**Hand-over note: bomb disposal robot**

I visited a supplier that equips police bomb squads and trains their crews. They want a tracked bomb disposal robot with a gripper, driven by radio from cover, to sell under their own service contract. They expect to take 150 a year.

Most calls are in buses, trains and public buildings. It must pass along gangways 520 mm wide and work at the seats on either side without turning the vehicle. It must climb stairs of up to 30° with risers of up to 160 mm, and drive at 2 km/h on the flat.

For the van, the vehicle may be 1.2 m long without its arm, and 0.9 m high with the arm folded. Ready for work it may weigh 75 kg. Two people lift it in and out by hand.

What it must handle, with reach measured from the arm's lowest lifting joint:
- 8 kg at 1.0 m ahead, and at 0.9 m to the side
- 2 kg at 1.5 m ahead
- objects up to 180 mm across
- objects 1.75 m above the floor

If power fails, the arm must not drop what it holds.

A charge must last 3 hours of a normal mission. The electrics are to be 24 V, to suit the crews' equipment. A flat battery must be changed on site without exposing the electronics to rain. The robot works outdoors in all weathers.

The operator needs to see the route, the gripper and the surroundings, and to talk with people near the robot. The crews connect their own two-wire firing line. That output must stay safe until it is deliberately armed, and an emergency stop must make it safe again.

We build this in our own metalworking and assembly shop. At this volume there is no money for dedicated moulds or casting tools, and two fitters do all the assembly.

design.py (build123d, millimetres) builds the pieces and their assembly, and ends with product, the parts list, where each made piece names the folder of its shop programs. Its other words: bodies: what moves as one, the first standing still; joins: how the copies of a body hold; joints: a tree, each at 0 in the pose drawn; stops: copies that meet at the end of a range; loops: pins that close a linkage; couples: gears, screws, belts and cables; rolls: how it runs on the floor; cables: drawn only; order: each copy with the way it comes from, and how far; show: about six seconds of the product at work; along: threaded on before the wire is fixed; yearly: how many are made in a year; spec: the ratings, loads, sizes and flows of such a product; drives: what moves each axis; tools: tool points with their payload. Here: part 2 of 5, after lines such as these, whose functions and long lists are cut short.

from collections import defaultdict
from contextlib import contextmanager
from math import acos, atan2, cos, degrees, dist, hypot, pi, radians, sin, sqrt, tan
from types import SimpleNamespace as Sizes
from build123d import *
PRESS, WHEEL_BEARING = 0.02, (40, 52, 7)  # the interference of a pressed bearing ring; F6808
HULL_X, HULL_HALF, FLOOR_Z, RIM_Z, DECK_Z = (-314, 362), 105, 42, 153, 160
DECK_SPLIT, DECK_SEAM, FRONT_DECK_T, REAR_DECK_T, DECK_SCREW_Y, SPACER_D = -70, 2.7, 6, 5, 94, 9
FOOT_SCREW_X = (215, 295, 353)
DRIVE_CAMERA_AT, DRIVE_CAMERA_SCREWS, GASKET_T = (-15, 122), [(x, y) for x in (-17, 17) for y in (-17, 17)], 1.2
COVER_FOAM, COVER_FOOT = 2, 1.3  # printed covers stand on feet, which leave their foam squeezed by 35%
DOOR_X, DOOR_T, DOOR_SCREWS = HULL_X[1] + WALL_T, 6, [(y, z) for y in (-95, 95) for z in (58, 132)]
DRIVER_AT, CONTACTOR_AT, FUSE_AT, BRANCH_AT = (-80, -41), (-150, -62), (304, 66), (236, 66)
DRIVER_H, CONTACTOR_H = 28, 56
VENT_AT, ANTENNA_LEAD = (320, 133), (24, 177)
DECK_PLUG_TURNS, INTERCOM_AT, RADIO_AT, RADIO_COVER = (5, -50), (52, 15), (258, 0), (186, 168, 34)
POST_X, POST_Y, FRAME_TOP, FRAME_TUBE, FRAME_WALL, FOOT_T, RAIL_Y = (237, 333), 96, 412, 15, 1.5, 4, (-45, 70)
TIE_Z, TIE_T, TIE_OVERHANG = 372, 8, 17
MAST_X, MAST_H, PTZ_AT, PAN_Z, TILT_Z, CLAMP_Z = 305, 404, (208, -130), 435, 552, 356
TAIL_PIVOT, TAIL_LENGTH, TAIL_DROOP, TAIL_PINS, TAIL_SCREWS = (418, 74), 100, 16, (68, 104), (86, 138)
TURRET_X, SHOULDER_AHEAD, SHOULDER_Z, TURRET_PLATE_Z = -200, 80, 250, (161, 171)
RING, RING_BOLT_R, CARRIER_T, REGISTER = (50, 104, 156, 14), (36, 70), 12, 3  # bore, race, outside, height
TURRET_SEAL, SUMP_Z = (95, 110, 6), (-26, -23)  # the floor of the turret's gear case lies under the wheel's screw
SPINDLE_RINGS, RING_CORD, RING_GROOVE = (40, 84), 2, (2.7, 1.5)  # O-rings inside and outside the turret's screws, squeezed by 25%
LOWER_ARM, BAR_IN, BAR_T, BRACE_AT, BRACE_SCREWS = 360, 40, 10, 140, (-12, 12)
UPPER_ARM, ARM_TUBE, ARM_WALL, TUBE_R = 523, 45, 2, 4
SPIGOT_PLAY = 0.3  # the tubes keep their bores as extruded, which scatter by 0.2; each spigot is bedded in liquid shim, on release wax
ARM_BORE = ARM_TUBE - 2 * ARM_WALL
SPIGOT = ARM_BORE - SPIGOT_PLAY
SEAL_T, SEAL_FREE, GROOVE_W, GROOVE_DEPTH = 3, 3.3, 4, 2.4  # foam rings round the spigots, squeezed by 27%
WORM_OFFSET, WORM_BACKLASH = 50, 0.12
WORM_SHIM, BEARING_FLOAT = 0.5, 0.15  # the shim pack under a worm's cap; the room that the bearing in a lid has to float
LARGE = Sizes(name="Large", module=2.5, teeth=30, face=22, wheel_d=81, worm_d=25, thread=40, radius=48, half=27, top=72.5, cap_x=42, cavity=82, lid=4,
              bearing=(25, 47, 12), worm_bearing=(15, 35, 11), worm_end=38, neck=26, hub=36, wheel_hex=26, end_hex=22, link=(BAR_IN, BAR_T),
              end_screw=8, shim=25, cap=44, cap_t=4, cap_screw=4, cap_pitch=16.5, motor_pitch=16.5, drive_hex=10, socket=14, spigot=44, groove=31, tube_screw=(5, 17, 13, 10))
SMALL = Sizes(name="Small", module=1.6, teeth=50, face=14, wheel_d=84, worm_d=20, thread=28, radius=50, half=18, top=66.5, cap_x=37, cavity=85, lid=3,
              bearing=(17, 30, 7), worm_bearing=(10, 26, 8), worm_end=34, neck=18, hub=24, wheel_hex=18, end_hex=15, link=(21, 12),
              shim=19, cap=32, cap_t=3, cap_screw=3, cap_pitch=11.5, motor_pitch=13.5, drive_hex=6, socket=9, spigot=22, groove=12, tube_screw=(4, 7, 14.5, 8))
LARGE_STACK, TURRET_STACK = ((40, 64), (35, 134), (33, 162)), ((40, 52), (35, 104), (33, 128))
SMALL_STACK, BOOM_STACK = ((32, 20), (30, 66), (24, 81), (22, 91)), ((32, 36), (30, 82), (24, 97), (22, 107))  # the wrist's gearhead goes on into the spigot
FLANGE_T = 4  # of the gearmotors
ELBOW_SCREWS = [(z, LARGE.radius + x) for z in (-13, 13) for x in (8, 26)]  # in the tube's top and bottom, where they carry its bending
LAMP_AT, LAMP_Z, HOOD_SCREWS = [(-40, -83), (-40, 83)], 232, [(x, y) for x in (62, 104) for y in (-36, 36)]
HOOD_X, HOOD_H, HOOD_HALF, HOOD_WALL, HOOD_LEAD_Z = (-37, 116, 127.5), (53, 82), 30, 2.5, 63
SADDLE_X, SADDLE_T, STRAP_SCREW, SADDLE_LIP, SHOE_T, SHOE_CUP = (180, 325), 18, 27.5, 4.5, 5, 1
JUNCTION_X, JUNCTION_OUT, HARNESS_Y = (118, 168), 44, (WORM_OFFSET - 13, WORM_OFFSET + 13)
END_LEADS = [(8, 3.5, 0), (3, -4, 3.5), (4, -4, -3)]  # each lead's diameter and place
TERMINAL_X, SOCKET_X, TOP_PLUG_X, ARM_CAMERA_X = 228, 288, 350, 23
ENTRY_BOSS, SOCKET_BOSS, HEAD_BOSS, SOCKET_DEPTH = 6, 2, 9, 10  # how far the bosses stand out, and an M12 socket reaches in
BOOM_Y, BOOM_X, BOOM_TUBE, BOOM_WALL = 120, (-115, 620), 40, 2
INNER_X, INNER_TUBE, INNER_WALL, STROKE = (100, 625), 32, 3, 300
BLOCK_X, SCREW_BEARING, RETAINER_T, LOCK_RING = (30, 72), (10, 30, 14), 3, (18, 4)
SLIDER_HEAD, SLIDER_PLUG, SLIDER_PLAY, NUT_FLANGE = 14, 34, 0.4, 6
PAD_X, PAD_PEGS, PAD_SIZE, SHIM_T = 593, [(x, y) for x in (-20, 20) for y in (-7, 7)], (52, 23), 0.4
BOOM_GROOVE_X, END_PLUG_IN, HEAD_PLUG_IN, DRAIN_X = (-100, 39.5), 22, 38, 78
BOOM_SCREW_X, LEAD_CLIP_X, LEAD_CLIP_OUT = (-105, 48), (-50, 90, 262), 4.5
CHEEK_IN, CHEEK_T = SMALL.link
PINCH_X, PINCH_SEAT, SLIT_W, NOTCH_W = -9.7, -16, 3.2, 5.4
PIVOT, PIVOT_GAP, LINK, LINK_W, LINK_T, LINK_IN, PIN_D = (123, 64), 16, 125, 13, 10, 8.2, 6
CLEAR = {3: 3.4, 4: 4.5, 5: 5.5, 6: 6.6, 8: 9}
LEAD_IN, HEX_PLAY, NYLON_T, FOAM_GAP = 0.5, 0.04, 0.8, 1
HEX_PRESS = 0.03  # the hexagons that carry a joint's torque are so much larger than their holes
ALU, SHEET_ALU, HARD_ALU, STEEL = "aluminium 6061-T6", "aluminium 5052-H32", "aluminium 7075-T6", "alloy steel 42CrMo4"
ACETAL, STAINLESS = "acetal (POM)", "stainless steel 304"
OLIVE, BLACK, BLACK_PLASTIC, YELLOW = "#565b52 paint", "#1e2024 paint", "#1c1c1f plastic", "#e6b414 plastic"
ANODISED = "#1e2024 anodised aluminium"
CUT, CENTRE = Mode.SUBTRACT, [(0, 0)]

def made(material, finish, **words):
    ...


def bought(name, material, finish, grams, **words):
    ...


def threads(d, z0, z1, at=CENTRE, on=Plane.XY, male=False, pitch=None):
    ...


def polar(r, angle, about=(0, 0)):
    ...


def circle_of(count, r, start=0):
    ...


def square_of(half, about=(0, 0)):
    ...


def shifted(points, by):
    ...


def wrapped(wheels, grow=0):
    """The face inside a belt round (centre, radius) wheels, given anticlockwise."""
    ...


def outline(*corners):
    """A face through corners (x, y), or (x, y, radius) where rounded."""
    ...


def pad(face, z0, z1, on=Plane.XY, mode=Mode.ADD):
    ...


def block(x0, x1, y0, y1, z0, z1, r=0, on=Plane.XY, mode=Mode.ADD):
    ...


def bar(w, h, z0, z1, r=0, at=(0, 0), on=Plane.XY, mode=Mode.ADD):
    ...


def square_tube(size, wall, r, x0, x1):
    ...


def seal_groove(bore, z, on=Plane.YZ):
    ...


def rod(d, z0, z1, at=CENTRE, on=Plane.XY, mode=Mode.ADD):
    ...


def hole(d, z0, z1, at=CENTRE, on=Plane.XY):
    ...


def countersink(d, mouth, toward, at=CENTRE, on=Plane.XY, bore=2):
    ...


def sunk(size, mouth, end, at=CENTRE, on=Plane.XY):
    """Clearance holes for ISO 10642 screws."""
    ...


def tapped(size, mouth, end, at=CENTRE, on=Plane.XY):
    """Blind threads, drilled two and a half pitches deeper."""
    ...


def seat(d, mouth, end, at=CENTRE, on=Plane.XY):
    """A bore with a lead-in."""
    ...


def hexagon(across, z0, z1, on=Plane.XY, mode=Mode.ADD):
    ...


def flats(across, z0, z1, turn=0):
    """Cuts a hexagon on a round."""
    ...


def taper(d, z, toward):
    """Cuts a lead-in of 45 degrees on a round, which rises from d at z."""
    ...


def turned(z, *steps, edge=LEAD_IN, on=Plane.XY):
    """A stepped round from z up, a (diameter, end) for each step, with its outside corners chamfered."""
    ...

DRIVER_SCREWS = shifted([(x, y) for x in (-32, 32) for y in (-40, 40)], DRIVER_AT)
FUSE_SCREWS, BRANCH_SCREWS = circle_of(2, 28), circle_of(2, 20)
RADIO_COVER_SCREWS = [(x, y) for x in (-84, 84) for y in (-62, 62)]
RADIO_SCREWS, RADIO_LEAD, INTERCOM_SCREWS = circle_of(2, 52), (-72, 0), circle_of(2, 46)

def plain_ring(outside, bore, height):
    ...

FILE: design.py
@bought("dual DC motor driver 24 V, 2 x 45 A, with current limits, brake outputs, encoder inputs and RS-485", "aluminium", BLACK, 260, threads=threads(4, 0, 9, shifted(DRIVER_SCREWS, [-v for v in DRIVER_AT])))
def make_track_driver():
    with BuildPart() as driver:
        bar(74, 90, 0, 11, 3)
        bar(54, 84, 11, DRIVER_H, 2)
        hole(4, 0, 9, shifted(DRIVER_SCREWS, [-v for v in DRIVER_AT]))
    return driver.part


@bought("sealed DC contactor 100 A, coil 24 V 6 W", "PA6", BLACK_PLASTIC, 190, threads=threads(4, 0, 9, circle_of(2, 24)))
def make_contactor():
    with BuildPart() as contactor:
        bar(58, 20, 0, 10, 6)
        turned(0, (40, CONTACTOR_H - 6), edge=2)
        rod(6, CONTACTOR_H - 6, CONTACTOR_H, circle_of(2, 9))
        hole(4, 0, 9, circle_of(2, 24))
    return contactor.part


@bought("mini blade fuse block 32 V: two 15 A fuses for the motor boards", "PA6", BLACK_PLASTIC, 40)
def make_fuse_holder():  # on the bay's roof
    with BuildPart() as holder:
        bar(66, 20, 0, 5, 4)
        bar(46, 20, 5, 18, 1)
        for x in (-8, 8):
            bar(4, 11, 18, 23, at=(x, 0))
        hole(CLEAR[3], 0, 5, FUSE_SCREWS)
    return holder.part


@bought("mini blade fuse block 32 V: 4 A fuse for the key switch; 5 A fuse and plug-in 6 A blocking diode for the charging socket", "PA6", BLACK_PLASTIC, 30)
def make_branch_fuse_block():
    with BuildPart() as holder:
        bar(48, 20, 0, 5, 4)
        bar(32, 20, 5, 18, 1)
        for x in (-10, 0, 10):
            bar(4, 11, 18, 23, at=(x, 0))
        hole(CLEAR[3], 0, 5, BRANCH_SCREWS)
    return holder.part


@bought("panel-mount drive camera 12 V 2 W, IP67", "aluminium", "#777a76 paint", 70)
def make_drive_camera():
    with BuildPart() as camera:
        bar(44, 44, 0, 4, 6)
        turned(-26, (26, 7))
        hole(16, 5, 7)
        hole(CLEAR[3], 0, 4, DRIVE_CAMERA_SCREWS)
    return camera.part


@made("rubber EPDM", "black rubber")
def make_camera_gasket():  # squeezed by a fifth
    t = 1.25 * GASKET_T
    with BuildPart() as gasket:
        bar(44, 44, -t, 0, 6)
        hole(26.5, -t, 0)
        hole(CLEAR[3], -t, 0, DRIVE_CAMERA_SCREWS)
    return gasket.part


@bought("emergency stop button, 16 mm, 2 NC, 24 V 3 A, IP67 with an O-ring under its flange", "PA6", "#8e1c16 plastic", 25, threads=threads(16, 0, -12, male=True, pitch=1.5))
def make_stop_button():
    with BuildPart() as button:
        turned(-20, (14, -12), (16, 0), (22, 8), (13, 32), (29, 44), edge=1)
    return button.part


def key_switch():
    with BuildPart() as switch:
        turned(-20, (14, -12), (16, 0), (21, 6))
        block(-9, 9, 5, 28, -1, 1, 5, Plane.XZ)
        hole(5, -1, 1, [(0, 22)], Plane.XZ)
    return switch.part


@bought("key switch, 16 mm, 24 V 4 A, IP67 with an O-ring under its flange", "zinc", "chrome", 35, threads=threads(16, 0, -12, male=True, pitch=1.5))
def make_key_switch():
    return key_switch()


@bought("safe/arm key switch, 16 mm, 24 V 1 A, keyed differently, key free only at safe, IP67 with an O-ring under its flange", "zinc", "chrome", 35, threads=threads(16, 0, -12, male=True, pitch=1.5))
def make_arming_switch():
    return key_switch()


@bought("charging socket, 16 mm, 24 V 10 A, with screw cap, IP67 with an O-ring under its flange", "zinc", "chrome", 30, threads=threads(16, 0, -12, male=True, pitch=1.5))
def make_charging_socket():
    with BuildPart() as inlet:
        turned(-20, (14, -12), (16, 0), (30, 3), (20, 16), edge=1)
    return inlet.part


@bought("sealed circular angled plug and socket, 7 poles, 5 A, M16 thread", "aluminium", "nickel", 40, threads=threads(16, 0, -8, male=True, pitch=1.5))
def make_camera_plug():
    with BuildPart() as plug:
        turned(-8, (16, 0), (28, 8), (16, 24), edge=1)
        turned(0, (13, 20), (10, 30), on=Plane.YZ.shift_origin((0, 0, 16)))
    return plug.part


@bought("two-way audio unit with loudspeaker and microphone, 12 V 5 W", "ABS", BLACK_PLASTIC, 190)
def make_intercom():
    with BuildPart() as unit:
        bar(80, 62, 0, 56, 6)
        fillet(unit.edges().group_by(Axis.Z)[-1], 3)
        bar(102, 20, 0, 4, 5)
        hole(CLEAR[4], 0, 4, INTERCOM_SCREWS)
        for k in range(-2, 3):
            bar(4, 40, 54.5, 56, at=(10 * k, 0), mode=CUT)
    return unit.part


@bought("digital data and video radio with RS-485 port, four-channel video encoder and two-way audio, 12 V 12 W", "aluminium", "aluminium", 260)
def make_radio():
    with BuildPart() as radio:
        bar(90, 90, 0, 22, 4)
        bar(116, 24, 0, 4, 5)
        hole(CLEAR[4], 0, 4, RADIO_SCREWS)
    return radio.part


@made("foam", "black foam")
def make_radio_gasket():  # closed-cell EPDM
    length, width, _ = RADIO_COVER
    with BuildPart() as gasket:
        bar(length, width, 0, COVER_FOAM, 6)
        bar(length - 10, width - 10, 0, COVER_FOAM, 4, mode=CUT)
        rod(15, 0, COVER_FOAM, RADIO_COVER_SCREWS)
        hole(SPACER_D, 0, COVER_FOAM, RADIO_COVER_SCREWS)
    return gasket.part


@made("PA12", "#666b69 paint")
def make_radio_cover():
    length, width, height = RADIO_COVER
    with BuildPart() as cover:
        bar(length, width, 0, height, 6)
        fillet(cover.edges().group_by(Axis.Z)[-1], 3)
        bar(length, width, 11, 12.5, mode=CUT)  # a seam runs round above the base
        bar(length - 1.6, width - 1.6, 11, 12.5, 5.2)
        bar(length - 5, width - 5, 0, height - 2.5, 4, mode=CUT)
        rod(14, 0, height - 1, RADIO_COVER_SCREWS)
        rod(SPACER_D, -COVER_FOOT, 0, RADIO_COVER_SCREWS)
        hole(CLEAR[4], -COVER_FOOT, height, RADIO_COVER_SCREWS)
        hole(9.6, 5, height, RADIO_COVER_SCREWS)
        hole(12.4, length / 2 - 3, length / 2, shifted([ANTENNA_LEAD], (0, -DECK_Z - COVER_FOOT)), Plane.YZ)
    return cover.part


# ======== Rear frame, antenna, pan-tilt camera and tail
POST_H = FRAME_TOP - FRAME_TUBE / 2 - DECK_Z - FOOT_T
RAIL_LENGTH = POST_X[1] - POST_X[0] - FRAME_TUBE
CLAMP_SCREWS = [(x, y) for x in (-13, 13) for y in (-20, 20)]


def mitre(x, way):
    """Cuts a frame tube at 45 degrees through x; it stays longer on its +Y side."""
    s = FRAME_TUBE
    pad(outline((x - way * s, -s), (x + way * s, s), (x + way * s, -s)), -s, s, mode=CUT)


@made(ALU, BLACK)
def make_frame_post():
    with BuildPart() as post:
        square_tube(FRAME_TUBE, FRAME_WALL, 3, 0, POST_H + FRAME_TUBE / 2)
        mitre(POST_H, 1)
    return post.part


@made(ALU, BLACK)
def make_frame_beam():
    with BuildPart() as beam:
        square_tube(FRAME_TUBE, FRAME_WALL, 3, -POST_Y - FRAME_TUBE / 2, POST_Y + FRAME_TUBE / 2)
        for way in (-1, 1):
            mitre(way * POST_Y, way)
    return beam.part


@made(ALU, BLACK)
def make_frame_rail():
    with BuildPart() as rail:
        square_tube(FRAME_TUBE, FRAME_WALL, 3, 0, RAIL_LENGTH)
        hole(10.7, -FRAME_TUBE / 2, FRAME_TUBE / 2, [(MAST_X - POST_X[0] - FRAME_TUBE / 2, 0)])
    return rail.part


@made(STAINLESS, "stainless steel")
def make_mast_sleeve():  # keeps the antenna's nut from crushing the rail
    return plain_ring(10.5, 8.2, FRAME_TUBE)


@made(ALU, BLACK)
def make_frame_foot():
    with BuildPart() as foot:
        block(FOOT_SCREW_X[0] - 9, FOOT_SCREW_X[-1] + 9, 85 - POST_Y, 11, 0, FOOT_T, 3)
        hole(CLEAR[5], 0, FOOT_T, [(x, DECK_SCREW_Y - POST_Y) for x in FOOT_SCREW_X])
        hole(CLEAR[5], 0, FOOT_T, [(x, 0) for x in POST_X])  # vents
    return foot.part


@made(ALU, BLACK)
def make_frame_tie():  # joins the right posts under the antenna
    with BuildPart() as tie:
        block(POST_X[0] - TIE_OVERHANG, POST_X[1] + TIE_OVERHANG, -14, 14, 0, TIE_T, 3)
        for x in POST_X:
            bar(FRAME_TUBE + 0.4, FRAME_TUBE + 0.4, 0, TIE_T, 3, (x, 0), mode=CUT)
    return tie.part


@bought("glass-fibre collinear antenna 2.4 GHz with M8 stud", "PA6-GF30", BLACK_PLASTIC, 160, threads=threads(8, -5, -26, male=True))
def make_antenna():
    with BuildPart() as antenna:
        turned(-26, (8, 0), (17, 14), (22.5, 70), (21, MAST_H), edge=1)
    return antenna.part


PTZ = "pan-tilt-zoom camera 12 V 15 W with lamp, geared servo motors and encoders"
PTZ_LUG = Plane.XZ.offset(PTZ_AT[1] + POST_Y + FRAME_TUBE / 2)
PTZ_LUG_AT = (POST_X[0] - PTZ_AT[0], CLAMP_Z - PAN_Z)
HEAD_SOCKET, HEAD_GLANDS = (-14, -4), [(-14, 51), (14, 14), (14, -16)]


@bought(PTZ, "aluminium", "#2c2d33 paint", 480, threads=threads(4, 0, 9, shifted(CLAMP_SCREWS, PTZ_LUG_AT), PTZ_LUG))
def make_camera_pan_base():
    with BuildPart() as base:
        turned(-204, (19, -158), (49, -147), (47.5, -146), (49, -52), (51, -38), (49, -32), (47, -30), (49, -24), (56, 0), edge=1)
        turned(0, (16, 26), (11, 44), edge=1, on=Plane.YZ.shift_origin((0, 0, -194)))  # angled plug
        block(-5, PTZ_LUG_AT[0] + 18, PTZ_LUG_AT[1] - 32, PTZ_LUG_AT[1] + 32, 0, 11, 3, PTZ_LUG)
        block(-36, -10, -14, 14, -52, -2, 4)
        hole(4, 0, 9, shifted(CLAMP_SCREWS, PTZ_LUG_AT), PTZ_LUG)
        hole(30, -20, 0)
    return base.part


@bought(PTZ, "aluminium", BLACK, 330)
def make_camera_yoke():
    top = TILT_Z - PAN_Z
    with BuildPart() as yoke:
        pad(outline((-22, 1), (22, 1), (28, 60), (28, top + 30, 27), (-28, top + 30, 27), (-28, 60)), -42, 42, Plane.XZ)
        block(-30, 30, -32, 32, 48, top + 40, mode=CUT)
        turned(-52, (44, -40), edge=3, on=Plane.XZ.shift_origin((0, 0, 30)))  # tilt motor
        rod(29.9, -20, 1)
        hole(16, -38, 38, [(0, top)], Plane.XZ)
        rod(5, 41, 43.5, [(-7, top - 38), (7, top - 38)], Plane.XZ)
    return yoke.part


@bought(PTZ, "aluminium", BLACK, 420, threads=threads(8, 42, 35, [HEAD_SOCKET], Plane.YZ, pitch=1))
def make_camera_head():
    with BuildPart() as head:
        bar(62, 62, -48, 42, 7, (0, -4), Plane.YZ)
        block(-16, 12, -12, 12, 26, 34)
        bar(56.6, 36.6, -28, 24, 7.3, (0, 51), Plane.YZ)  # lamp, with a seam at each end cap
        for x0, x1 in ((-28, -24), (-23, 19), (20, 24)):
            bar(58, 38, x0, x1, 8, (0, 51), Plane.YZ)
        rod(9, 24, 34, HEAD_GLANDS[:1], Plane.YZ)
        rod(10, 42, 50, HEAD_GLANDS[1:], Plane.YZ)
        turned(-51, (48, -47), edge=1, on=Plane.YZ.shift_origin((0, 0, -4)))  # bezel
        hole(40, -51, -45, [(0, -4)], Plane.YZ)
        rod(4.5, -49, -48, square_of(24, (0, -4)), Plane.YZ)
        hole(8, 35, 42, [HEAD_SOCKET], Plane.YZ)
        hole(22, -28, -25, [(-13, 51), (13, 51)], Plane.YZ)
        rod(15.9, -38, 38, on=Plane.XZ)
    return head.part


@made(ALU, ANODISED)
def make_camera_clamp():
    with BuildPart() as clamp:
        bar(36, 64, 1, FRAME_TUBE + 8, 3)
        bar(FRAME_TUBE + 0.4, 64, 0, FRAME_TUBE, mode=CUT)
        hole(CLEAR[4], 0, FRAME_TUBE + 8, CLAMP_SCREWS)
    return clamp.part


TAIL_X = DOOR_X + DOOR_T
TAIL_PIN_HOLES = [(TAIL_X + 10, z) for z in TAIL_PINS]


@made(ALU, ANODISED)
def make_tail_mount():
    with BuildPart() as mount:
        block(TAIL_X, TAIL_X + 19, 56, 150, -8, 8)
        hole(6.2, -8, 8, TAIL_PIN_HOLES)
        tapped(6, TAIL_X, TAIL_X + 12, [(z, 0) for z in TAIL_SCREWS], Plane.YZ)
    return mount.part


@made(ALU, ANODISED)
def make_tail_post():
    x, z = TAIL_PIVOT
    with BuildPart() as post:
        pad(outline((TAIL_X + 1, 54), (x - 16, 54, 6), (x + 13, z - 14, 10), (x + 13, z + 13, 12), (x - 17, z + 13, 9), (x - 17, 158, 8), (TAIL_X + 1, 158)), -16, 16)
        block(TAIL_X, TAIL_X + 19.5, 50, 160, -8.2, 8.2, mode=CUT)
        hole(6.2, 0, 16, TAIL_PIN_HOLES)
        hole(6, -16, 0, TAIL_PIN_HOLES)  # M6
        hole(8.2, -16, 16, [TAIL_PIVOT])
    return post.part


@bought("screw pin 6 x 34 with M6 end and folding ring", "stainless steel", "stainless steel", 14, threads=threads(6, -21, -34, male=True))
def make_ring_pin():
    with BuildPart() as pin:
        turned(-34, (6, 0), (9, 7))
        with Locations((0, -12, 4.5)):
            Torus(13, 1.2)
    return pin.part


@made(ALU, ANODISED)
def make_tail_arm():
    with BuildPart() as arm:
        block(0, TAIL_LENGTH, -8, 8, 0, 12)
        rod(22, 0, 12, [(0, 0), (TAIL_LENGTH, 0)])
        hole(8.2, 0, 12, [(0, 0), (TAIL_LENGTH, 0)])
    return arm.part


@made(ALU, "#d8dadb anodised aluminium")
def make_friction_washer():  # the pivot bolt clamps the tail through these, for about 60 N m
    with BuildPart() as washer:
        turned(0, (28, 10), edge=1)
        hole(8.2, 0, 10)
    return washer.part


@made(ALU, ANODISED)
def make_tail_axle():
    with BuildPart() as axle:
        turned(-26, (17, 26))
        for side in (-1, 1):
            tapped(8, side * 26, side * 8)
    return axle.part


@made(STAINLESS, "stainless steel")
def make_roller_sleeve():
    with BuildPart() as sleeve:
        turned(0, (11.8, 12.5), (17, 14.5))
        hole(8.2, 0, 14.5)
    return sleeve.part


@made(ACETAL, BLACK_PLASTIC)
def make_tail_roller():
    with BuildPart() as roller:
        turned(0, (32, 12), edge=2)
        seat(12, 12, 0)
    return roller.part


# ======== Worm joints: the wheel turns about Z, the worm lies along X at +Y, the motor at +X, the lid at +Z
WORM_AXIS = Plane.YZ.shift_origin((0, WORM_OFFSET, 0))
TURRET_CASE_SCREWS = [(side * x, y) for x, y in ((33.5, -33.5), (38, 27), (12, 67)) for side in (-1, 1)]
TURRET_DOWELS, DOWEL_IN = [(-25, 66), (25, 66)], 9
PEDESTAL_SCREWS = [(z, x) for z in (-21, 21) for x in (-24, 0, 24)]
ARM_CAMERA_SCREWS = [(43, WORM_OFFSET - 12.5), (43, WORM_OFFSET + 12.5)]


def bearing_z(size):
    """The inner face of a joint's bearings."""
    return size.half - 2 - size.bearing[2]


def case_fits(size):
    return size.cavity, round(size.bearing[1] - PRESS, 2), size.worm_bearing[1], size.neck


def lid_screws(size):
    return [polar((size.radius + size.cavity / 2) / 2, angle) for angle in (160, 215, 270, 325, 20)]


def tube_screws(size):
    return [(size.radius + size.tube_screw[1], WORM_OFFSET + side * size.tube_screw[2]) for side in (-1, 1)]


def worm_bores(size, motor_x, nose=0):
    """nose: how far the gearhead reaches into the case."""
    seat(size.worm_bearing[1], -size.cap_x, size.worm_end, on=WORM_AXIS)
    seat(size.neck, motor_x - nose, size.worm_end, on=WORM_AXIS)
    tapped(size.cap_screw, -size.cap_x, 2 * size.cap_screw - size.cap_x, square_of(size.cap_pitch), WORM_AXIS)
    tapped(3, motor_x, motor_x - 7, square_of(size.motor_pitch), WORM_AXIS)


def wheel_bores(size, rim, floor=0):
    """rim: where the case begins to stand flush with its lid; floor: the wall that closes the far side."""
    step = size.half - size.lid
    hole(2 * size.radius + 0.6, step, size.half)
    block(-size.radius, size.radius, -size.radius, rim, step, size.half, mode=CUT)
    seat(size.cavity, step, -bearing_z(size))
    seat(size.bearing[1] - PRESS, -bearing_z(size), 2 - size.half)
    hole(size.bearing[1] - 3.5, floor - size.half, 0)
    tapped(3, step, step - 7, lid_screws(size))


def tube_spigot(size):
    thread, *_, length = size.tube_screw
    bar(SPIGOT, SPIGOT, size.radius, size.radius + size.spigot, 3, on=WORM_AXIS)
    seal_groove(ARM_BORE, size.radius + size.groove, WORM_AXIS)
    for side in (-1, 1):
        tapped(thread, side * SPIGOT / 2, side * (SPIGOT / 2 + 0.5 - length), tube_screws(size))


def round_case(size, x1, top):
    """A round head on a block that reaches from the cap's face to x1."""
    with BuildSketch() as plan:
        Circle(size.radius)
        add(outline((-size.cap_x, 0), (x1, 0), (x1, top), (-size.cap_x, top)))
        fillet(plan.vertices().filter_by(lambda v: 1 < v.Y < size.radius), 10)
    return plan.sketch


@made(ALU, "aluminium")
def make_turret_gear_case():  # a pot in one piece, filled with 150 g of grease to above the mesh; the carrier and the sealed slewing ring are its lid
    r = LARGE.radius
    with BuildPart() as case:
        pad(round_case(LARGE, LARGE.cap_x, LARGE.top) + outline((-r, 0), (-r, -r, 32), (r, -r, 32), (r, 0)), SUMP_Z[0], LARGE.half)
        seat(LARGE.cavity, LARGE.half, SUMP_Z[1])
        worm_bores(LARGE, LARGE.cap_x)
        tapped(4, LARGE.half, LARGE.half - 10, TURRET_CASE_SCREWS)
        hole(PIN_D - 0.02, LARGE.half - DOWEL_IN - 1, LARGE.half, TURRET_DOWELS)
    return case.part


@made(ALU, "#3a3e3b paint")
def make_shoulder_pedestal():
    base = SHOULDER_Z - TURRET_PLATE_Z[1]
    with BuildPart() as case:
        pad(round_case(LARGE, LARGE.cap_x, base), -LARGE.half, LARGE.half)
        wheel_bores(LARGE, 28)
        worm_bores(LARGE, LARGE.cap_x)
        tapped(6, base, base - 12, PEDESTAL_SCREWS, Plane.ZX)
    return case.part


@made(ALU, OLIVE)
def make_elbow_case():
    with BuildPart() as case:
        pad(round_case(LARGE, LARGE.radius, LARGE.top), -LARGE.half, LARGE.half)
        tube_spigot(LARGE)
        wheel_bores(LARGE, 28)
        worm_bores(LARGE, LARGE.radius + LARGE.spigot)
        for side in (-1, 1):
            tapped(5, WORM_OFFSET + side * SPIGOT / 2, WORM_OFFSET + side * (SPIGOT / 2 - 9.5), ELBOW_SCREWS, Plane.ZX)
    return case.part


@made(ALU, "#33363a paint")
def make_wrist_case():
    r = SMALL.radius
    with BuildPart() as case:
        rod(2 * r, -SMALL.half, SMALL.half)
        pad(outline((-SMALL.cap_x, 0), (r, 0), (r, WORM_OFFSET + SPIGOT / 2), (-SMALL.cap_x, SMALL.top)), -SMALL.half, SMALL.half)
        pad(outline((-SMALL.cap_x, 70), (-SMALL.cap_x, 29, 9), (-r - 4, 18), (-r - 4, 70)), -SMALL.half, SMALL.half, mode=CUT)  # land for the cap
        wheel_bores(SMALL, 22, 1.5)
        tube_spigot(SMALL)
        seat(SMALL_STACK[0][0] + 0.5, r + SMALL.spigot, r, on=WORM_AXIS)
        worm_bores(SMALL, r + SMALL.spigot, SMALL.spigot)
        for side in (-1, 1):
            tapped(3, side * SMALL.half, side * (SMALL.half - 7), ARM_CAMERA_SCREWS)
        tapped(3, -SMALL.half, 7 - SMALL.half, lid_screws(SMALL)[:3])  # for attachments
    return case.part


def lid(size, mouth):
    """Its bearing is a push fit (H7) and floats, so that nothing is clamped through the balls; the one in the case locates the shaft."""
    step, floor = size.half - size.lid, size.half - 2 + BEARING_FLOAT
    with BuildPart() as piece:
        turned(bearing_z(size), (size.bearing[1] + 9, step - 2.5), (size.cavity - 0.08, step), (2 * size.radius, size.half))
        seat(size.bearing[1] + 0.02, bearing_z(size), floor)
        hole(size.bearing[1] - 3.5, 0, floor + 0.45)
        hole(mouth, 0, size.half)
        hole(CLEAR[3], step, size.half, lid_screws(size))
    return piece.part


@made(ALU, OLIVE)
def make_large_lid():
    return lid(LARGE, LARGE.bearing[1] - 3.5)


@made(ALU, "#33363a paint")
def make_small_lid():
    return lid(SMALL, SMALL.bearing[0] + 0.6)


def worm_cap(size):
    reach = size.cap_x - size.worm_end - WORM_SHIM
    with BuildPart() as cap:
        bar(size.cap, size.cap, 0, size.cap_t, 4)
        rod(size.worm_bearing[1] - 0.2, -reach, 0)
        hole(size.worm_bearing[1] - 6, -reach, 1 - reach)
        sunk(size.cap_screw, size.cap_t, 0, square_of(size.cap_pitch))
    return cap.part


@made(HARD_ALU, "#3a3e3b paint")
def make_large_worm_cap():  # carries the worm's thrust of 7 kN
    return worm_cap(LARGE)


@made(ALU, "#33363a paint")
def make_small_worm_cap():
    return worm_cap(SMALL)


@bought("shim rings DIN 988 25 x 35, a pack of 0.3 to 0.9", "steel", "steel", 1.8)
def make_large_shim_pack():  # picked in steps of 0.05, so that the worm's two bearings have 0 to 0.05 of end play
    return plain_ring(LARGE.worm_bearing[1] - 0.2, LARGE.shim, WORM_SHIM)


@bought("shim rings DIN 988 19 x 26, a pack of 0.3 to 0.9", "steel", "steel", 1)
def make_small_shim_pack():  # picked in the same way
    return plain_ring(SMALL.worm_bearing[1] - 0.2, SMALL.shim, WORM_SHIM)


# Both sets are bought matched, with bore and shaft ends finished to order, and run in EP polyglycol gear grease NLGI 00 (friction 0.11).
# Lids, caps, motor flanges and the turret's carrier go on with anaerobic flange sealant, and the gearheads have shaft seals.
# By ISO 14521 the large set has 780 MPa on its flanks at 270 N m, where 1170 are allowed for 1000 hours at this speed, and 100 MPa of shear
# at its roots at the peak of 360 N m, where 128 are allowed. The small set has 300 MPa on its flanks at 40 N m.
LARGE_SET = "matched worm gear set, 50 mm centres, module 2.5, 30:1: throated CuAl10Ni wheel, 16MnCr5 worm case-hardened and ground"
SMALL_SET = "matched worm gear set, 50 mm centres, module 1.6, 50:1: throated CuAl10Ni wheel, 16MnCr5 worm case-hardened and ground"


def tooth_gap(size, z):
    """The room that the worm's thread sweeps out of its wheel at that height; the gap lies on +Y."""
    pitch_r, rise = size.module * size.teeth / 2, size.module / 2
    tip = size.worm_d / 2 + 1.2 * size.module
    root, top = WORM_OFFSET - sqrt(tip**2 - z**2), size.wheel_d / 2 + 0.3

    def flank(r, side):
        reach, angles = acos(min(1, root / r)), []
        for turn in (reach * k / 40 for k in range(-40, 41)):
            below = WORM_OFFSET - r * cos(turn)
            half = (pi * size.module / 2 + WORM_BACKLASH) / 2 - (hypot(below, z) - size.worm_d / 2) * tan(radians(20))
            angles.append(side * (turn - (r * sin(turn) + rise * atan2(z, below)) / pitch_r) + half / pitch_r)
        return (*polar(r, 90 - side * degrees(max(angles))), z)

    left, right = ([flank(root + (top - root) * f, side) for f in (0, 0.15, 0.4, 0.7, 1)] for side in (-1, 1))
    return Wire([Edge.make_line(left[0], right[0]), Edge.make_spline(right), Edge.make_line(right[-1], left[-1]), Edge.make_spline(left[::-1])])


def worm_wheel(size):
    """A throated wheel with a tooth on +X. Its hub is the spacer between the joint's inner rings, so the lead-in is on the shaft."""
    half, hub = size.face / 2, bearing_z(size)
    gap = Solid.make_loft([tooth_gap(size, (half + 0.3) * k / 3) for k in range(-3, 4)])
    with BuildPart() as wheel:
        rod(size.wheel_d, -half, half)
        Torus(WORM_OFFSET, size.worm_d / 2 - size.module, mode=CUT)
        add([Rot(0, 0, 360 * (k + 0.5) / size.teeth - 90) * gap for k in range(size.teeth)], mode=CUT)
        for side in (-1, 1):
            hole(size.module * (size.teeth - 7), side * half / 2, side * half)
        rod(size.hub, -hub, hub)
        hexagon(size.wheel_hex, -hub, hub, mode=CUT)
    return wheel.part


@bought(LARGE_SET, "aluminium bronze", "bronze", 550)
def make_large_worm_wheel():
    return worm_wheel(LARGE)


@bought(SMALL_SET, "aluminium bronze", "bronze", 345)
def make_small_worm_wheel():
    return worm_wheel(SMALL)


def worm(size, motor_x):
    """One start, right-handed, with a hexagon socket for the shaft of a gearmotor whose nose stands at motor_x."""
    lead, end = pi * size.module, motor_x - 4
    journal, _, width = size.worm_bearing
    root, top = size.worm_d / 2 - 1.2 * size.module, size.worm_d / 2 + size.module + 0.3
    half = lambda r: lead / 4 + (r - size.worm_d / 2) * tan(radians(20))
    section = Plane.XZ.location * outline((root, -half(root)), (top, -half(top)), (top, half(top)), (root, half(root)))
    groove = Solid.sweep(section, Wire([Edge.make_helix(lead, lead, size.worm_d / 2)]), is_frenet=True)
    turns, collar = round(size.thread / lead / 2 + 1), min(2 * root - 0.4, journal + 4.5)
    with BuildPart() as piece:
        turned(-size.worm_end, (journal, width - size.worm_end), (collar, -size.thread / 2), (size.worm_d + 2 * size.module, size.thread / 2),
               (collar, size.worm_end - width), (journal, size.worm_end), *[(journal - 0.2, end)] * (end > size.worm_end), on=Plane.XY.rotated((0, 0, 30)))
        for k in range(-turns, turns):
            add(Pos(0, 0, k * lead) * groove, mode=CUT)
        hexagon(size.drive_hex + HEX_PLAY, end - size.socket, end, mode=CUT)
        countersink(1.2 * size.drive_hex, end, 0, bore=size.drive_hex - 1)
    return piece.part


@bought(LARGE_SET, "steel", "steel", 215)
def make_large_worm():
    return worm(LARGE, LARGE.cap_x)


@bought(LARGE_SET, "steel", "steel", 280)
def make_elbow_worm():
    return worm(LARGE, LARGE.radius + LARGE.spigot)


@bought(SMALL_SET, "steel", "steel", 115)
def make_small_worm():
    return worm(SMALL, SMALL.radius)


def joint_shaft(size, start, *steps):
    """Two journals, and between them the hexagon that the wheel is pressed on. steps: those before and after, as for turned."""
    d, middle = size.bearing[0], bearing_z(size) - 0.2
    steps = sorted([*steps, (d, -middle), (round(size.wheel_hex * 1.13, 1), middle)], key=lambda s: s[1])
    turned(start, *steps, edge=(d - size.end_hex) / 2 + 0.2)  # the lead-in reaches 0.3 under the flats
    for side in (-1, 1):
        taper(d, side * middle, 0)
    flats(size.wheel_hex + HEX_PRESS, -middle, middle)


@made(STEEL, "blackened steel")
def make_large_shaft():  # its end screws clamp bars, collars, inner rings and the wheel's hub together: 55 MPa on the hub at 10 kN
    d, neck, end = LARGE.bearing[0], BAR_IN - 0.5, BAR_IN + BAR_T - 0.5
    with BuildPart() as shaft:
        joint_shaft(LARGE, -end, (d - 0.2, -neck), (d, neck), (d - 0.2, end))
        for side in (-1, 1):
            flats(LARGE.end_hex + HEX_PRESS, side * neck, side * end)
            tapped(LARGE.end_screw, side * end, side * (end - 15))
    return shaft.part

@made(STEEL, "blackened steel")
def make_small_shaft():  # the gripper slips on its stub, and the pinch screw passes through the notch
    d, neck, end = SMALL.bearing[0], CHEEK_IN, CHEEK_IN + CHEEK_T - 0.5
    with BuildPart() as shaft:
        joint_shaft(SMALL, 2.2 - SMALL.half, (d, neck), (d - 0.2, end))
        flats(SMALL.end_hex - 2 * HEX_PLAY, neck, end, 30)
        bar(CLEAR[6], NOTCH_W, -d, d, at=(PINCH_X, neck + CHEEK_T / 2), on=Plane.XZ, mode=CUT)
    return shaft.part


@made(ALU, ANODISED)
def make_arm_collar():
    with BuildPart() as collar:
        turned(LARGE.half - 2, (32, LARGE.half + 1), (46, BAR_IN))
        seat(LARGE.bearing[0] + 0.1, LARGE.half - 2, BAR_IN)
    return collar.part


@made(STAINLESS, "blackened steel")
def make_end_washer():
    with BuildPart() as washer:
        turned(0, (36, 4), edge=1)
        hole(8.4, 0, 4)
    return washer.part


LARGE_MOTOR = "DC planetary gear motor 40 mm, 24 V 120 W, 160:1, 20 N m (32 peak), with multi-turn absolute encoder, EMI filter and spring brake 30 N m at the output"
TURRET_MOTOR = "DC planetary gear motor 40 mm, 24 V 80 W, 64:1, 7 N m (12 peak), with multi-turn absolute encoder, EMI filter and spring brake 12 N m at the output"
SMALL_MOTOR = "DC planetary gear motor 32 mm, 24 V 60 W, 62:1, 3.5 N m (5 peak), with multi-turn absolute encoder, EMI filter and spring brake 1.2 N m at the output"
BOOM_MOTOR = "DC gear motor 32 mm, 24 V 40 W, 14:1, 0.7 N m, with multi-turn absolute encoder, EMI filter and spring brake 0.3 N m at the output"


def gearmotor(size, stack, nose=0):
    """The flange's face lies on z = 0; the shaft points to -z, where the gearhead stands out by nose."""
    with BuildPart() as motor:
        turned(-2 - nose, (size.neck - 0.05, 0.2 * (nose > 0) - nose), *stack)
        bar(2 * size.motor_pitch + 7, 2 * size.motor_pitch + 7, 0, FLANGE_T, 3.5)
        hole(CLEAR[3], 0, FLANGE_T, square_of(size.motor_pitch))
        hole(size.drive_hex + 3, -2 - nose, 10 - nose)
        hole(size.drive_hex + 6, 5 - nose, 10 - nose)
    return motor.part


def gearmotor_shaft(size):
    with BuildPart() as shaft:
        turned(-3, (size.drive_hex + 2.9, 5), (size.drive_hex + 5.9, 10), edge=0)
        hexagon(size.drive_hex - 0.1, -3 - size.socket, -3)
    return shaft.part


@bought(LARGE_MOTOR, "steel", "#23262e paint", 1060)
def make_large_gearmotor():
    return gearmotor(LARGE, LARGE_STACK)


@bought(LARGE_MOTOR, "steel", "steel", 25)
def make_large_gearmotor_shaft():
    return gearmotor_shaft(LARGE)


@bought(TURRET_MOTOR, "steel", "steel", 830)
def make_turret_gearmotor():
    return gearmotor(LARGE, TURRET_STACK)


@bought(TURRET_MOTOR, "steel", "steel", 25)
def make_turret_gearmotor_shaft():
    return gearmotor_shaft(LARGE)


@bought(SMALL_MOTOR, "steel", "steel", 430)
def make_small_gearmotor():
    return gearmotor(SMALL, SMALL_STACK, SMALL.spigot)


@bought(SMALL_MOTOR, "steel", "steel", 10)
def make_small_gearmotor_shaft():
    return gearmotor_shaft(SMALL)


# ======== Turret: the slewing ring and the spindle are drawn at the robot's heights
SLEWING_RING = "four-point slewing ring bearing 50 x 156 x 14, aluminium rings on wire races, sealed"
RING_Z = (DECK_Z - FRONT_DECK_T - RING[3], DECK_Z - FRONT_DECK_T)
TURRET_WHEEL_Z = RING_Z[0] - CARRIER_T - LARGE.half


@bought(SLEWING_RING, "aluminium", "aluminium", 440)
def make_slewing_bearing_outer_ring():  # eight M6 on a 140 circle
    with BuildPart() as ring:
        turned(RING_Z[0], (RING[2], RING_Z[1]))
        hole(RING[1], *RING_Z)
        hole(CLEAR[6], *RING_Z, circle_of(8, RING_BOLT_R[1]))
    return ring.part


@bought(SLEWING_RING, "aluminium", "aluminium", 290, threads=threads(6, RING_Z[1], RING_Z[0] + 1, circle_of(6, RING_BOLT_R[0], 30)))
def make_slewing_bearing_inner_ring():
    with BuildPart() as ring:
        turned(RING_Z[0] + 1, (RING[1] - 0.1, RING_Z[1]))
        hole(RING[0], *RING_Z)
        hole(6, *RING_Z, circle_of(6, RING_BOLT_R[0], 30))
    return ring.part


@made(ALU, "aluminium")
def make_turret_carrier():  # its register takes the slewing ring, and two dowels the gear case: together they fix the worm's centres
    with BuildPart() as carrier:
        turned(0, (RING[2] + 6, CARRIER_T + REGISTER))
        seat(RING[2] + 0.04, CARRIER_T + REGISTER, CARRIER_T)
        seat(LARGE.cavity, CARRIER_T, 0)
        hole(6, 0, CARRIER_T, circle_of(8, RING_BOLT_R[1]))
        sunk(4, CARRIER_T, 0, TURRET_CASE_SCREWS)
        hole(PIN_D + 0.02, 0, CARRIER_T, TURRET_DOWELS)
    return carrier.part


@bought("radial shaft seal 95 x 110 x 6, NBR, with dust lip", "rubber NBR", "black rubber", 22)
def make_turret_seal():  # its lip is drawn free
    shaft, outside, width = TURRET_SEAL[0] / 2, TURRET_SEAL[1] / 2 + 0.15, TURRET_SEAL[2]
    with BuildPart() as seal:
        revolve(Plane.XZ.location * outline((outside - 2.5, 0), (outside - 0.5, 0), (outside, 0.8), (outside, width), (shaft + 0.5, width), (shaft - 0.5, 2.5),
                                            (shaft + 0.6, 1), (shaft + 2.5, 1), (shaft + 2.5, width - 2), (outside - 2.5, width - 2)), Axis.Z)
    return seal.part


def spindle_blank():
    end, shoulder = TURRET_WHEEL_Z - bearing_z(LARGE) + 0.5, TURRET_WHEEL_Z + bearing_z(LARGE)
    with BuildPart() as blank:
        turned(end, (29.4, shoulder), (38, RING_Z[0] + 2), (RING[0] - 0.04, RING_Z[1]), (TURRET_SEAL[0], TURRET_PLATE_Z[0]), (29.8, TURRET_PLATE_Z[1]))
        taper(LARGE.wheel_hex - 1, end, shoulder)
        flats(LARGE.wheel_hex + HEX_PRESS, end, shoulder)
        tapped(8, end, end + 15)
    return blank.part


@made(HARD_ALU, ANODISED)
def make_turret_spindle():  # its pilot ends flush with the turret plate, so that no rain stands on it
    face, (width, depth) = TURRET_PLATE_Z[0], RING_GROOVE
    with BuildPart() as spindle:
        add(spindle_blank())
        for bore in SPINDLE_RINGS:
            with BuildSketch(Plane.XY.offset(face)):
                Circle((bore + RING_CORD + width) / 2)
                Circle((bore + RING_CORD - width) / 2, mode=CUT)
            extrude(amount=-depth, mode=CUT)
        hole(CLEAR[6], RING_Z[1], face, circle_of(6, RING_BOLT_R[0], 30))
    return spindle.part


def spindle_ring(bore):
    with BuildPart() as ring:
        Torus((bore + RING_CORD) / 2, RING_CORD / 2)
    return ring.part


@bought("O-ring 40 x 2, EPDM 70", "rubber EPDM", "black rubber", 0.5)
def make_inner_spindle_seal():
    return spindle_ring(SPINDLE_RINGS[0])


@bought("O-ring 84 x 2, EPDM 70", "rubber EPDM", "black rubber", 1)
def make_outer_spindle_seal():
    return spindle_ring(SPINDLE_RINGS[1])


@made(HARD_ALU, ANODISED)
def make_turret_plate():
    t = TURRET_PLATE_Z[1] - TURRET_PLATE_Z[0]
    half = [(-123, 30, 5), (-56, 96, 10), (-24, 96, 10), (30, 44, 30), (HOOD_X[1], 44, 8), (HOOD_X[2], 24, 6)]
    with BuildPart() as plate:
        pad(outline(*half, *[(x, -y, r) for x, y, r in half[::-1]]), 0, t)
        hole(30, 0, t)
        sunk(6, t, 0, circle_of(6, RING_BOLT_R[0], 30))
        sunk(6, 0, t, [(x - SHOULDER_AHEAD, y) for y, x in PEDESTAL_SCREWS])
        hole(8, 0, t, LAMP_AT)
        hole(4, 0, t, HOOD_SCREWS)
        block(56, 106, -22, 22, 0, t, 8, mode=CUT)
    return plate.part


@made("PA12", OLIVE)
def make_motor_hood():  # a tunnel over the shoulder motor, with a higher room for its plug
    (front, back, tail), (low, high) = HOOD_X, HOOD_H

    def shell(wall, mode):
        pad(outline((front, 0), (back - wall, 0), (back - wall, high - wall, 10 - wall), (80 + wall, high - wall, 10 - wall), (42 + wall, low - wall, 12), (front, low - wall)),
            wall - HOOD_HALF, HOOD_HALF - wall, Plane.XZ, mode)
        pad(outline((wall - 22, 0), (22 - wall, 0), (22 - wall, low - wall, 8 - wall), (wall - 22, low - wall, 8 - wall)), back - 10, tail - wall, Plane.YZ, mode)

    with BuildPart() as hood:
        shell(0, Mode.ADD)
        block(54, 112, -42, 42, 0, 4, 5)
        shell(HOOD_WALL, CUT)
        hole(CLEAR[4], 0, 4, HOOD_SCREWS)
        hole(12, back - 4, back, [(0, HOOD_LEAD_Z)], Plane.YZ)
        hole(8, -HOOD_HALF, HOOD_HALF, [(96, HOOD_LEAD_Z)], Plane.XZ)
    return hood.part


LAMP_AXIS = Plane.YZ.shift_origin((0, 0, LAMP_Z - TURRET_PLATE_Z[1]))


@bought("LED work lamp 12 V 6 W, swivelling on a stem with M8 stud, IP67", "aluminium", BLACK, 130, threads=threads(8, 0, -9.5, male=True) + threads(12, 32, 20, on=LAMP_AXIS, pitch=1))
def make_work_lamp():
    with BuildPart() as lamp:
        turned(-9.5, (8, 0), (14, 45))
        hexagon(19, 0, 6)
        turned(-26, (44, -16), (41, 14), (30, 24), (18, 32), edge=2, on=LAMP_AXIS)
        bar(44.4, 44.4, -26, -20, 10, on=LAMP_AXIS)  # bezel with four screws
        rod(4.5, -27, -26, square_of(16.5), LAMP_AXIS)
        hole(35, -26, -23, on=LAMP_AXIS)
        hole(12, 20, 32, on=LAMP_AXIS)
    return lamp.part


# ======== Lower and upper arm
CLIP_X, CLIP_WAYS = 175, (-10.5, 10.5)


@made(HARD_ALU, OLIVE)
def make_lower_arm_bar():
    with BuildPart() as piece:
        pad(wrapped([((0, 0), 23), ((LOWER_ARM, 0), 20)]), 0, BAR_T)
        for x in (0, LOWER_ARM):
            hexagon(LARGE.end_hex, 0, BAR_T, Plane.XY.shift_origin((x, 0, 0)), CUT)
        hole(CLEAR[5], 0, BAR_T, [(BRACE_AT + x, 0) for x in BRACE_SCREWS])
        hole(4, 0, BAR_T, [(CLIP_X, 0)])
    return piece.part


@made(ALU, OLIVE)
def make_arm_brace():
    with BuildPart() as brace:
        bar(44, 2 * BAR_IN, -6, 6)
        hole(25, -6, 6, [(0, -17), (0, 17)])
        for side in (-1, 1):
            tapped(5, side * BAR_IN, side * (BAR_IN - 11.5), [(0, x) for x in BRACE_SCREWS], Plane.ZX)
    return brace.part


@made("PA12", BLACK_PLASTIC)
def make_cable_clip():  # open toward the bar, so that it lifts off the harnesses
    with BuildPart() as clip:
        pad(outline((-20, 0), (20, 0), (20, 17, 4), (-20, 17, 4)), -7, 7, Plane.YZ)
        for y in CLIP_WAYS:
            bar(9.4, 26.4, -7, 7, 4.6, (y, 0), Plane.YZ, CUT)
        hole(CLEAR[4], 0, 17)
    return clip.part


JUNCTION_SCREWS = [(JUNCTION_X[0] + 5, 0), (JUNCTION_X[1] - 6, -20), (JUNCTION_X[1] - 6, 20)]
JUNCTION_BASE_T, JUNCTION_TOP, JUNCTION_HALF, JUNCTION_WALL, JUNCTION_FOOT = 6, 35, 26, 11, 7
TERMINAL_SCREWS = circle_of(2, 14.5, 90)  # their nuts lie beside the elbow motor
RIVET_NUTS = shifted(TERMINAL_SCREWS, (TERMINAL_X, 0))


@made(ALU, OLIVE)
def make_upper_arm_tube():
    half = ARM_TUBE / 2
    with BuildPart() as tube:
        square_tube(ARM_TUBE, ARM_WALL, TUBE_R, LARGE.radius, UPPER_ARM - SMALL.radius)
        hole(CLEAR[5], -half, half, shifted(tube_screws(LARGE), (0, -WORM_OFFSET)))
        hole(CLEAR[4], -half, half, [(UPPER_ARM - x, y - WORM_OFFSET) for x, y in tube_screws(SMALL)])
        hole(CLEAR[5], -half, half, ELBOW_SCREWS, Plane.ZX)
        seat(6.1, -half, 0, RIVET_NUTS)
        hole(24, -half, 0, [(SOCKET_X, 0)])
        hole(16, 0, half, [(SOCKET_X, 0)])
        hole(16, 0, half, [(0, TOP_PLUG_X)], Plane.ZX)
    return tube.part


def boss(thread, outside, proud, inside=ARM_WALL):
    """Welded into a tube's wall, so that a socket screws in from outside and needs no nut."""
    with BuildPart() as piece:
        turned(-inside, (thread + 3.8, 0), (outside, proud))
        hole(thread, -inside, proud)
    return piece.part


@made(ALU, OLIVE, threads=threads(20, -ARM_WALL, ENTRY_BOSS, pitch=1.5))
def make_entry_boss():  # M20 x 1.5; the elbow motor's plug passes through it
    return boss(20, 30, ENTRY_BOSS)


@made(ALU, OLIVE, threads=threads(12, -6, SOCKET_BOSS, pitch=1))
def make_socket_boss():  # M12 x 1
    return boss(12, 22, SOCKET_BOSS, 6)


def tube_seal(bore):
    floor = bore - 2 * GROOVE_DEPTH
    with BuildPart() as seal:
        bar(floor + 2 * SEAL_FREE, floor + 2 * SEAL_FREE, 0, SEAL_T, 3.2)
        bar(floor, floor, 0, SEAL_T, 2, mode=CUT)
    return seal.part


@made("foam", "black foam")
def make_arm_tube_seal():  # closed-cell EPDM, inboard of a spigot's screws
    return tube_seal(ARM_BORE)


@made(ALU, ANODISED)
def make_junction_box():  # on three feet, one between the plugs: a snag of 50 N on their tails pulls 170 N at that screw
    x0, x1 = JUNCTION_X
    out, rim = JUNCTION_OUT - ARM_TUBE / 2, JUNCTION_BASE_T + COVER_FOOT
    room = [(x0 + JUNCTION_WALL, JUNCTION_HALF - 2.5, 4.2), (x1 - 11, JUNCTION_HALF - 2.5, 4.2), (x1 - 11, 15, 4), (x1 - 2, 15, 4.2)]
    with BuildPart() as box:
        block(x0, x1, -JUNCTION_HALF, JUNCTION_HALF, rim, JUNCTION_TOP, 2.5)
        pad(outline(*room, *[(x, -y, r) for x, y, r in room[::-1]]), rim, JUNCTION_TOP - 2, mode=CUT)
        rod(JUNCTION_FOOT, JUNCTION_BASE_T, rim, JUNCTION_SCREWS)
        hole(CLEAR[4], 0, JUNCTION_TOP, JUNCTION_SCREWS)
        hole(16, x0, x0 + JUNCTION_WALL + 2, [(y - WORM_OFFSET, out) for y in HARNESS_Y], Plane.YZ)  # M16 x 1.5 sockets
        hole(20, x1 - 3, x1, [(0, out)], Plane.YZ)
    return box.part


def junction_sheet(t, holes):
    with BuildPart() as sheet:
        block(*JUNCTION_X, -JUNCTION_HALF, JUNCTION_HALF, 0, t, 2.5)
        hole(holes, 0, t, JUNCTION_SCREWS)
    return sheet.part


@made(ALU, OLIVE)
def make_junction_base():  # welded on the tube, where the elbow's gearhead leaves no room for nuts
    return junction_sheet(JUNCTION_BASE_T, 4)


@made("foam", "black foam")
def make_junction_gasket():  # closed-cell EPDM
    return junction_sheet(COVER_FOAM, JUNCTION_FOOT)


def grommet(d, wall, leads):
    """Pushed into a hole of d, with a bore (diameter, x, y) that grips each lead."""
    with BuildPart() as piece:
        turned(-wall - 1.5, (d + 1.2, -wall), (d + 0.4, 0), (d + 3, 1.5), edge=0.3)
        for bore, *at in leads:
            hole(bore, -wall - 1.5, 1.5, [at])
    return piece.part


@bought("three-way push-in rubber grommet for a 20 mm hole", "rubber EPDM", "black rubber", 1.5)
def make_junction_end_grommet():
    return grommet(20, 2, END_LEADS)


@bought("push-in strain relief grommet for a 12 mm hole", "rubber EPDM", "black rubber", 0.6)
def make_hood_grommet():
    return grommet(12, 2.5, [(8, 0, 0)])


@bought("sealed circular plug and socket, 19 poles, 7.5 A, M16 thread", "aluminium", "#74767a paint", 60, threads=threads(16, 0, -8, male=True, pitch=1.5))
def make_harness_plug():
    with BuildPart() as plug:
        turned(-8, (16, 0), (21, 8), (24, 30), (20, 62), (16, 84), (13, 92), edge=0.8)
        hole(3, 11, 27, circle_of(12, 12.8))  # flutes of the coupling ring
        bar(9, 20, 85, 91, 2)  # cable clamp with its two screws
        rod(4, -6, 6, [(y, 88) for y in (-7.5, 7.5)], Plane.YZ)
    return plug.part


def angled_plug():
    with BuildPart() as plug:
        turned(-SOCKET_DEPTH, (12, 0), (15, 9), (13, 24))
        turned(0, (12, 22), (9, 34), on=Plane.YZ.shift_origin((0, 0, 16)))
    return plug.part


@bought("M12 angled plug and panel socket, 8 poles, 2 A each, IP67", "TPU", YELLOW, 22, threads=threads(12, 0, -SOCKET_DEPTH, male=True, pitch=1))
def make_angled_plug():
    return angled_plug()


@bought("M12 angled plug and panel socket, 17 poles, 1.5 A each, IP67", "TPU", YELLOW, 22, threads=threads(12, 0, -SOCKET_DEPTH, male=True, pitch=1))
def make_gripper_plug():  # roll motor 2, the brakes of roll, wrist and grip 2, grip motor 2, encoder bus 4, camera 3, the boom's wrist motor 4
    return angled_plug()


@bought("M8 angled plug and panel socket, 4 poles, IP67", "TPU", YELLOW, 9, threads=threads(8, 0, -6, male=True, pitch=1))
def make_small_plug():
    with BuildPart() as plug:
        turned(-6, (8, 0), (11, 6), (10, 17))
        turned(0, (9, 13), (6.5, 20), on=Plane.YZ.shift_origin((0, 0, 11.5)))
    return plug.part


@bought("M12 straight plug and panel socket, 17 poles, 1.5 A each, IP67", "TPU", YELLOW, 20, threads=threads(12, 0, -8, male=True, pitch=1))
def make_straight_plug():
    with BuildPart() as plug:
        turned(-8, (12, 0), (15, 14), (13, 34), (9, 46))
    return plug.part


@bought("low round plug and front-mounted socket M20 x 1.5, 26 poles, 5 A each, IP67, with a keyed header behind", "PA6", BLACK_PLASTIC, 25, threads=threads(20, 0, -8, male=True, pitch=1.5))
def make_cable_entry():  # the loom in the tube is plugged in outside it, and then the socket is screwed home
    with BuildPart() as entry:
        turned(-12, (15, -8), (20, 0), (25, 3), (20, 17))
        turned(0, (12, 18), on=Plane.YZ.shift_origin((0, 0, 10)))
    return entry.part


@bought("two-pole firing terminal, 24 V 5 A", "PA6", "#c0281e plastic", 15)
def make_firing_terminal():
    with BuildPart() as terminal:
        bar(24, 22, 0, 5, 3)
        bar(10, 39, 0, 5, 4)
        for x in (-6, 6):
            bar(10, 18, 5, 15, 2, (x, 0))
        hole(CLEAR[4], 0, 5, TERMINAL_SCREWS)
    return terminal.part


@bought("dome arm camera 12 V 2 W, IP67", "aluminium", BLACK, 150)
def make_arm_camera():  # lies in the frame of the wrist case; with the gripper on this wrist, it is screwed to the case's right face
    with BuildPart() as camera:
        turned(0, (32, 8), (52, 42), (40, 62), (12, 70), edge=3, on=Plane.XY.shift_origin((ARM_CAMERA_X - 8, WORM_OFFSET, 0)))
        block(ARM_CAMERA_X - 8, 48, WORM_OFFSET - 17, WORM_OFFSET + 17, 0, 4, 3)
        hole(CLEAR[3], 0, 4, ARM_CAMERA_SCREWS)
    return camera.part


# ======== Telescopic boom
BOOM_BORE = BOOM_TUBE - 2 * BOOM_WALL
INNER_BORE = INNER_TUBE - 2 * INNER_WALL
BOOM_PLUG, INNER_PLUG = BOOM_BORE - SPIGOT_PLAY, INNER_BORE - SPIGOT_PLAY
NUT_X = INNER_X[0] - SLIDER_HEAD
NUT_SCREWS = square_of(9)
SADDLE_JAW = BOOM_Y + BOOM_TUBE / 2 + SHOE_T + SADDLE_LIP + 0.5
SADDLE_TOP = SADDLE_JAW + 12


@made(ALU, ANODISED)
def make_boom_saddle():  # X to the left, Y above the elbow axis. With the knobs five turns out, the boom lifts over the lips and comes away to the left
    foot, roof = WORM_OFFSET - ARM_TUBE / 2 + 1, WORM_OFFSET + ARM_TUBE / 2
    bed, side, half = BOOM_Y - BOOM_TUBE / 2, BOOM_TUBE / 2 + 0.2, STRAP_SCREW + 5
    with BuildPart() as saddle:
        pad(outline((half, foot), (half, roof + 4, 6), (25, roof + 16, 6), (25, bed + SADDLE_LIP, 2), (side, bed + SADDLE_LIP), (side, bed, 3.5), (-side, bed, 3.5),
                    (-side, SADDLE_JAW, 3.5), (10, SADDLE_JAW, 2), (10, SADDLE_TOP, 4), (-half, SADDLE_TOP, 12), (-half, foot)), -SADDLE_T / 2, SADDLE_T / 2)
        bar(ARM_TUBE + 0.4, 2 * ARM_TUBE, -SADDLE_T, SADDLE_T, 3.5, (0, roof - ARM_TUBE), mode=CUT)
        hole(8, BOOM_Y, SADDLE_TOP, on=Plane.ZX)
        tapped(5, foot, foot + 11, [(0, -STRAP_SCREW), (0, STRAP_SCREW)], Plane.ZX)
    return saddle.part


@made(HARD_ALU, ANODISED)
def make_clamp_shoe():  # bonded on the boom: it leads the knob's force to the tube's side walls, and its cup sets the boom lengthwise
    with BuildPart() as shoe:
        bar(SADDLE_T + 8, BOOM_TUBE - 2 * TUBE_R, 0, SHOE_T, 3)
        hole(9, SHOE_T - SHOE_CUP, SHOE_T)
    return shoe.part


@made(HARD_ALU, ANODISED)
def make_saddle_strap():
    with BuildPart() as strap:
        bar(SADDLE_T, 68, 0, 6, 3)
        hole(CLEAR[5], 0, 6, [(0, -STRAP_SCREW), (0, STRAP_SCREW)])
    return strap.part


@bought("T-knob with M8 x 20 stud", "PA6-GF30", BLACK_PLASTIC, 23, threads=threads(8, 20, 0, male=True))
def make_clamp_knob():
    with BuildPart() as knob:
        turned(0, (8, 20), (15, 28))
        block(-19, 19, 23, 34, -7, 7, 5, Plane.XZ)
        turned(22, (18, 35), edge=2)
    return knob.part


@bought("self-adhesive cable tie mount 19 x 19, with its tie", "PA6", BLACK_PLASTIC, 1)
def make_lead_clip():
    with BuildPart() as clip:
        bar(19, 19, 0, 1.5, 2)
        block(-4, 4, 0, LEAD_CLIP_OUT + 4, -2, 2, 3.5, Plane.YZ)
        hole(6, -2, 2, [(0, LEAD_CLIP_OUT + 0.1)], Plane.YZ)
    return clip.part


@made(ALU, ANODISED)
def make_boom_tube():
    half = BOOM_TUBE / 2
    with BuildPart() as tube:
        square_tube(BOOM_TUBE, BOOM_WALL, TUBE_R, *BOOM_X)
        hole(3.5, -half, 0, [(0, DRAIN_X)], Plane.ZX)  # lets out what passes the wiper
        for plane in (Plane.XY, Plane.XZ):
            hole(5.2, -half, half, shifted(PAD_PEGS, (PAD_X, 0)), plane)
        hole(7.2, -half, half, [(PAD_X, 0)])  # for the screws of the head bracket
        hole(CLEAR[4], -half, half, [(x, 0) for x in BOOM_SCREW_X])
        hole(CLEAR[4], 0, half, [(0, x) for x in BOOM_SCREW_X], Plane.ZX)
    return tube.part


@made(ALU, ANODISED)
def make_boom_rail():  # accessory rail, 21.2 wide
    with BuildPart() as rail:
        block(BOOM_X[0], SADDLE_X[0] - 25, -10.6, 10.6, 0, 5, 3)
        sunk(4, 5, 0, [(x, 0) for x in BOOM_SCREW_X])
        for x0, x1 in (BOOM_SCREW_X, (BOOM_SCREW_X[1], SADDLE_X[0] - 25)):
            block(x0 + 12, x1 - 12, -3, 3, 0, 5, 2.9, mode=CUT)
    return rail.part


def boom_screw_holes(x):
    mouth = BOOM_PLUG / 2
    for side in (-1, 1):
        tapped(4, side * mouth, side * (mouth - 6.3), [(x, 0)])
    tapped(4, mouth, mouth - 6.3, [(0, x)], Plane.ZX)


@made("foam", "black foam")
def make_boom_seal():  # closed-cell EPDM, at both ends of the motor's room
    return tube_seal(BOOM_BORE)


@made(ALU, ANODISED)
def make_boom_end_plug():
    x = BOOM_X[0]
    with BuildPart() as plug:
        bar(BOOM_TUBE, BOOM_TUBE, x - 3, x, TUBE_R, on=Plane.YZ)
        bar(BOOM_PLUG, BOOM_PLUG, x, x + END_PLUG_IN, 3, on=Plane.YZ)
        seal_groove(BOOM_BORE, BOOM_GROOVE_X[0])
        hole(12, x - 3, x + END_PLUG_IN, on=Plane.YZ)  # M12 x 1 socket
        boom_screw_holes(BOOM_SCREW_X[0])
    return plug.part


@made(ALU, "aluminium")
def make_thrust_block():
    x0, x1 = BLOCK_X
    with BuildPart() as piece:
        bar(BOOM_PLUG, BOOM_PLUG, x0, x1, 3, on=Plane.YZ)
        seal_groove(BOOM_BORE, BOOM_GROOVE_X[1])
        seat(SMALL.neck, x0, x1, on=Plane.YZ)
        hole(LOCK_RING[0] + 3, x1 - SCREW_BEARING[2] - LOCK_RING[1] - 2, x1, on=Plane.YZ)
        seat(SCREW_BEARING[1], x1, x1 - SCREW_BEARING[2], on=Plane.YZ)
        tapped(3, x0, x0 + 7, square_of(SMALL.motor_pitch), Plane.YZ)
        tapped(3, x1, x1 - 7, square_of(SMALL.motor_pitch), Plane.YZ)
        boom_screw_holes(BOOM_SCREW_X[1])
    return piece.part


@made(ALU, "aluminium")
def make_bearing_retainer():
    with BuildPart() as plate:
        bar(35, 35, 0, RETAINER_T, 3)
        hole(24, 0, RETAINER_T)
        hole(CLEAR[3], 0, RETAINER_T, square_of(SMALL.motor_pitch))
    return plate.part


@bought(BOOM_MOTOR, "steel", "steel", 390)
def make_boom_gearmotor():
    return gearmotor(SMALL, BOOM_STACK)


@bought(BOOM_MOTOR, "steel", "steel", 10)
def make_boom_gearmotor_shaft():
    return gearmotor_shaft(SMALL)


LEAD_SCREW = "stainless lead screw Tr12 x 3 with machined ends and flanged bronze nut"
SCREW_END = INNER_X[0] + SLIDER_PLUG + STROKE
LOCK_NUT_X = BLOCK_X[1] - SCREW_BEARING[2]


@bought(LEAD_SCREW, "stainless steel", "stainless steel", 280, threads=threads(10, BLOCK_X[0] + 4, LOCK_NUT_X + 1, male=True, pitch=0.75) + threads(6, SCREW_END, SCREW_END - 13))
def make_lead_screw():
    start = BLOCK_X[0] + 4
    with BuildPart() as screw:
        turned(start, (10, BLOCK_X[1]), (15, NUT_X - NUT_FLANGE), (12, SCREW_END))
        hexagon(SMALL.drive_hex + HEX_PLAY, start, start + SMALL.socket, mode=CUT)
        hole(6, SCREW_END - 13, SCREW_END)
    return screw.part
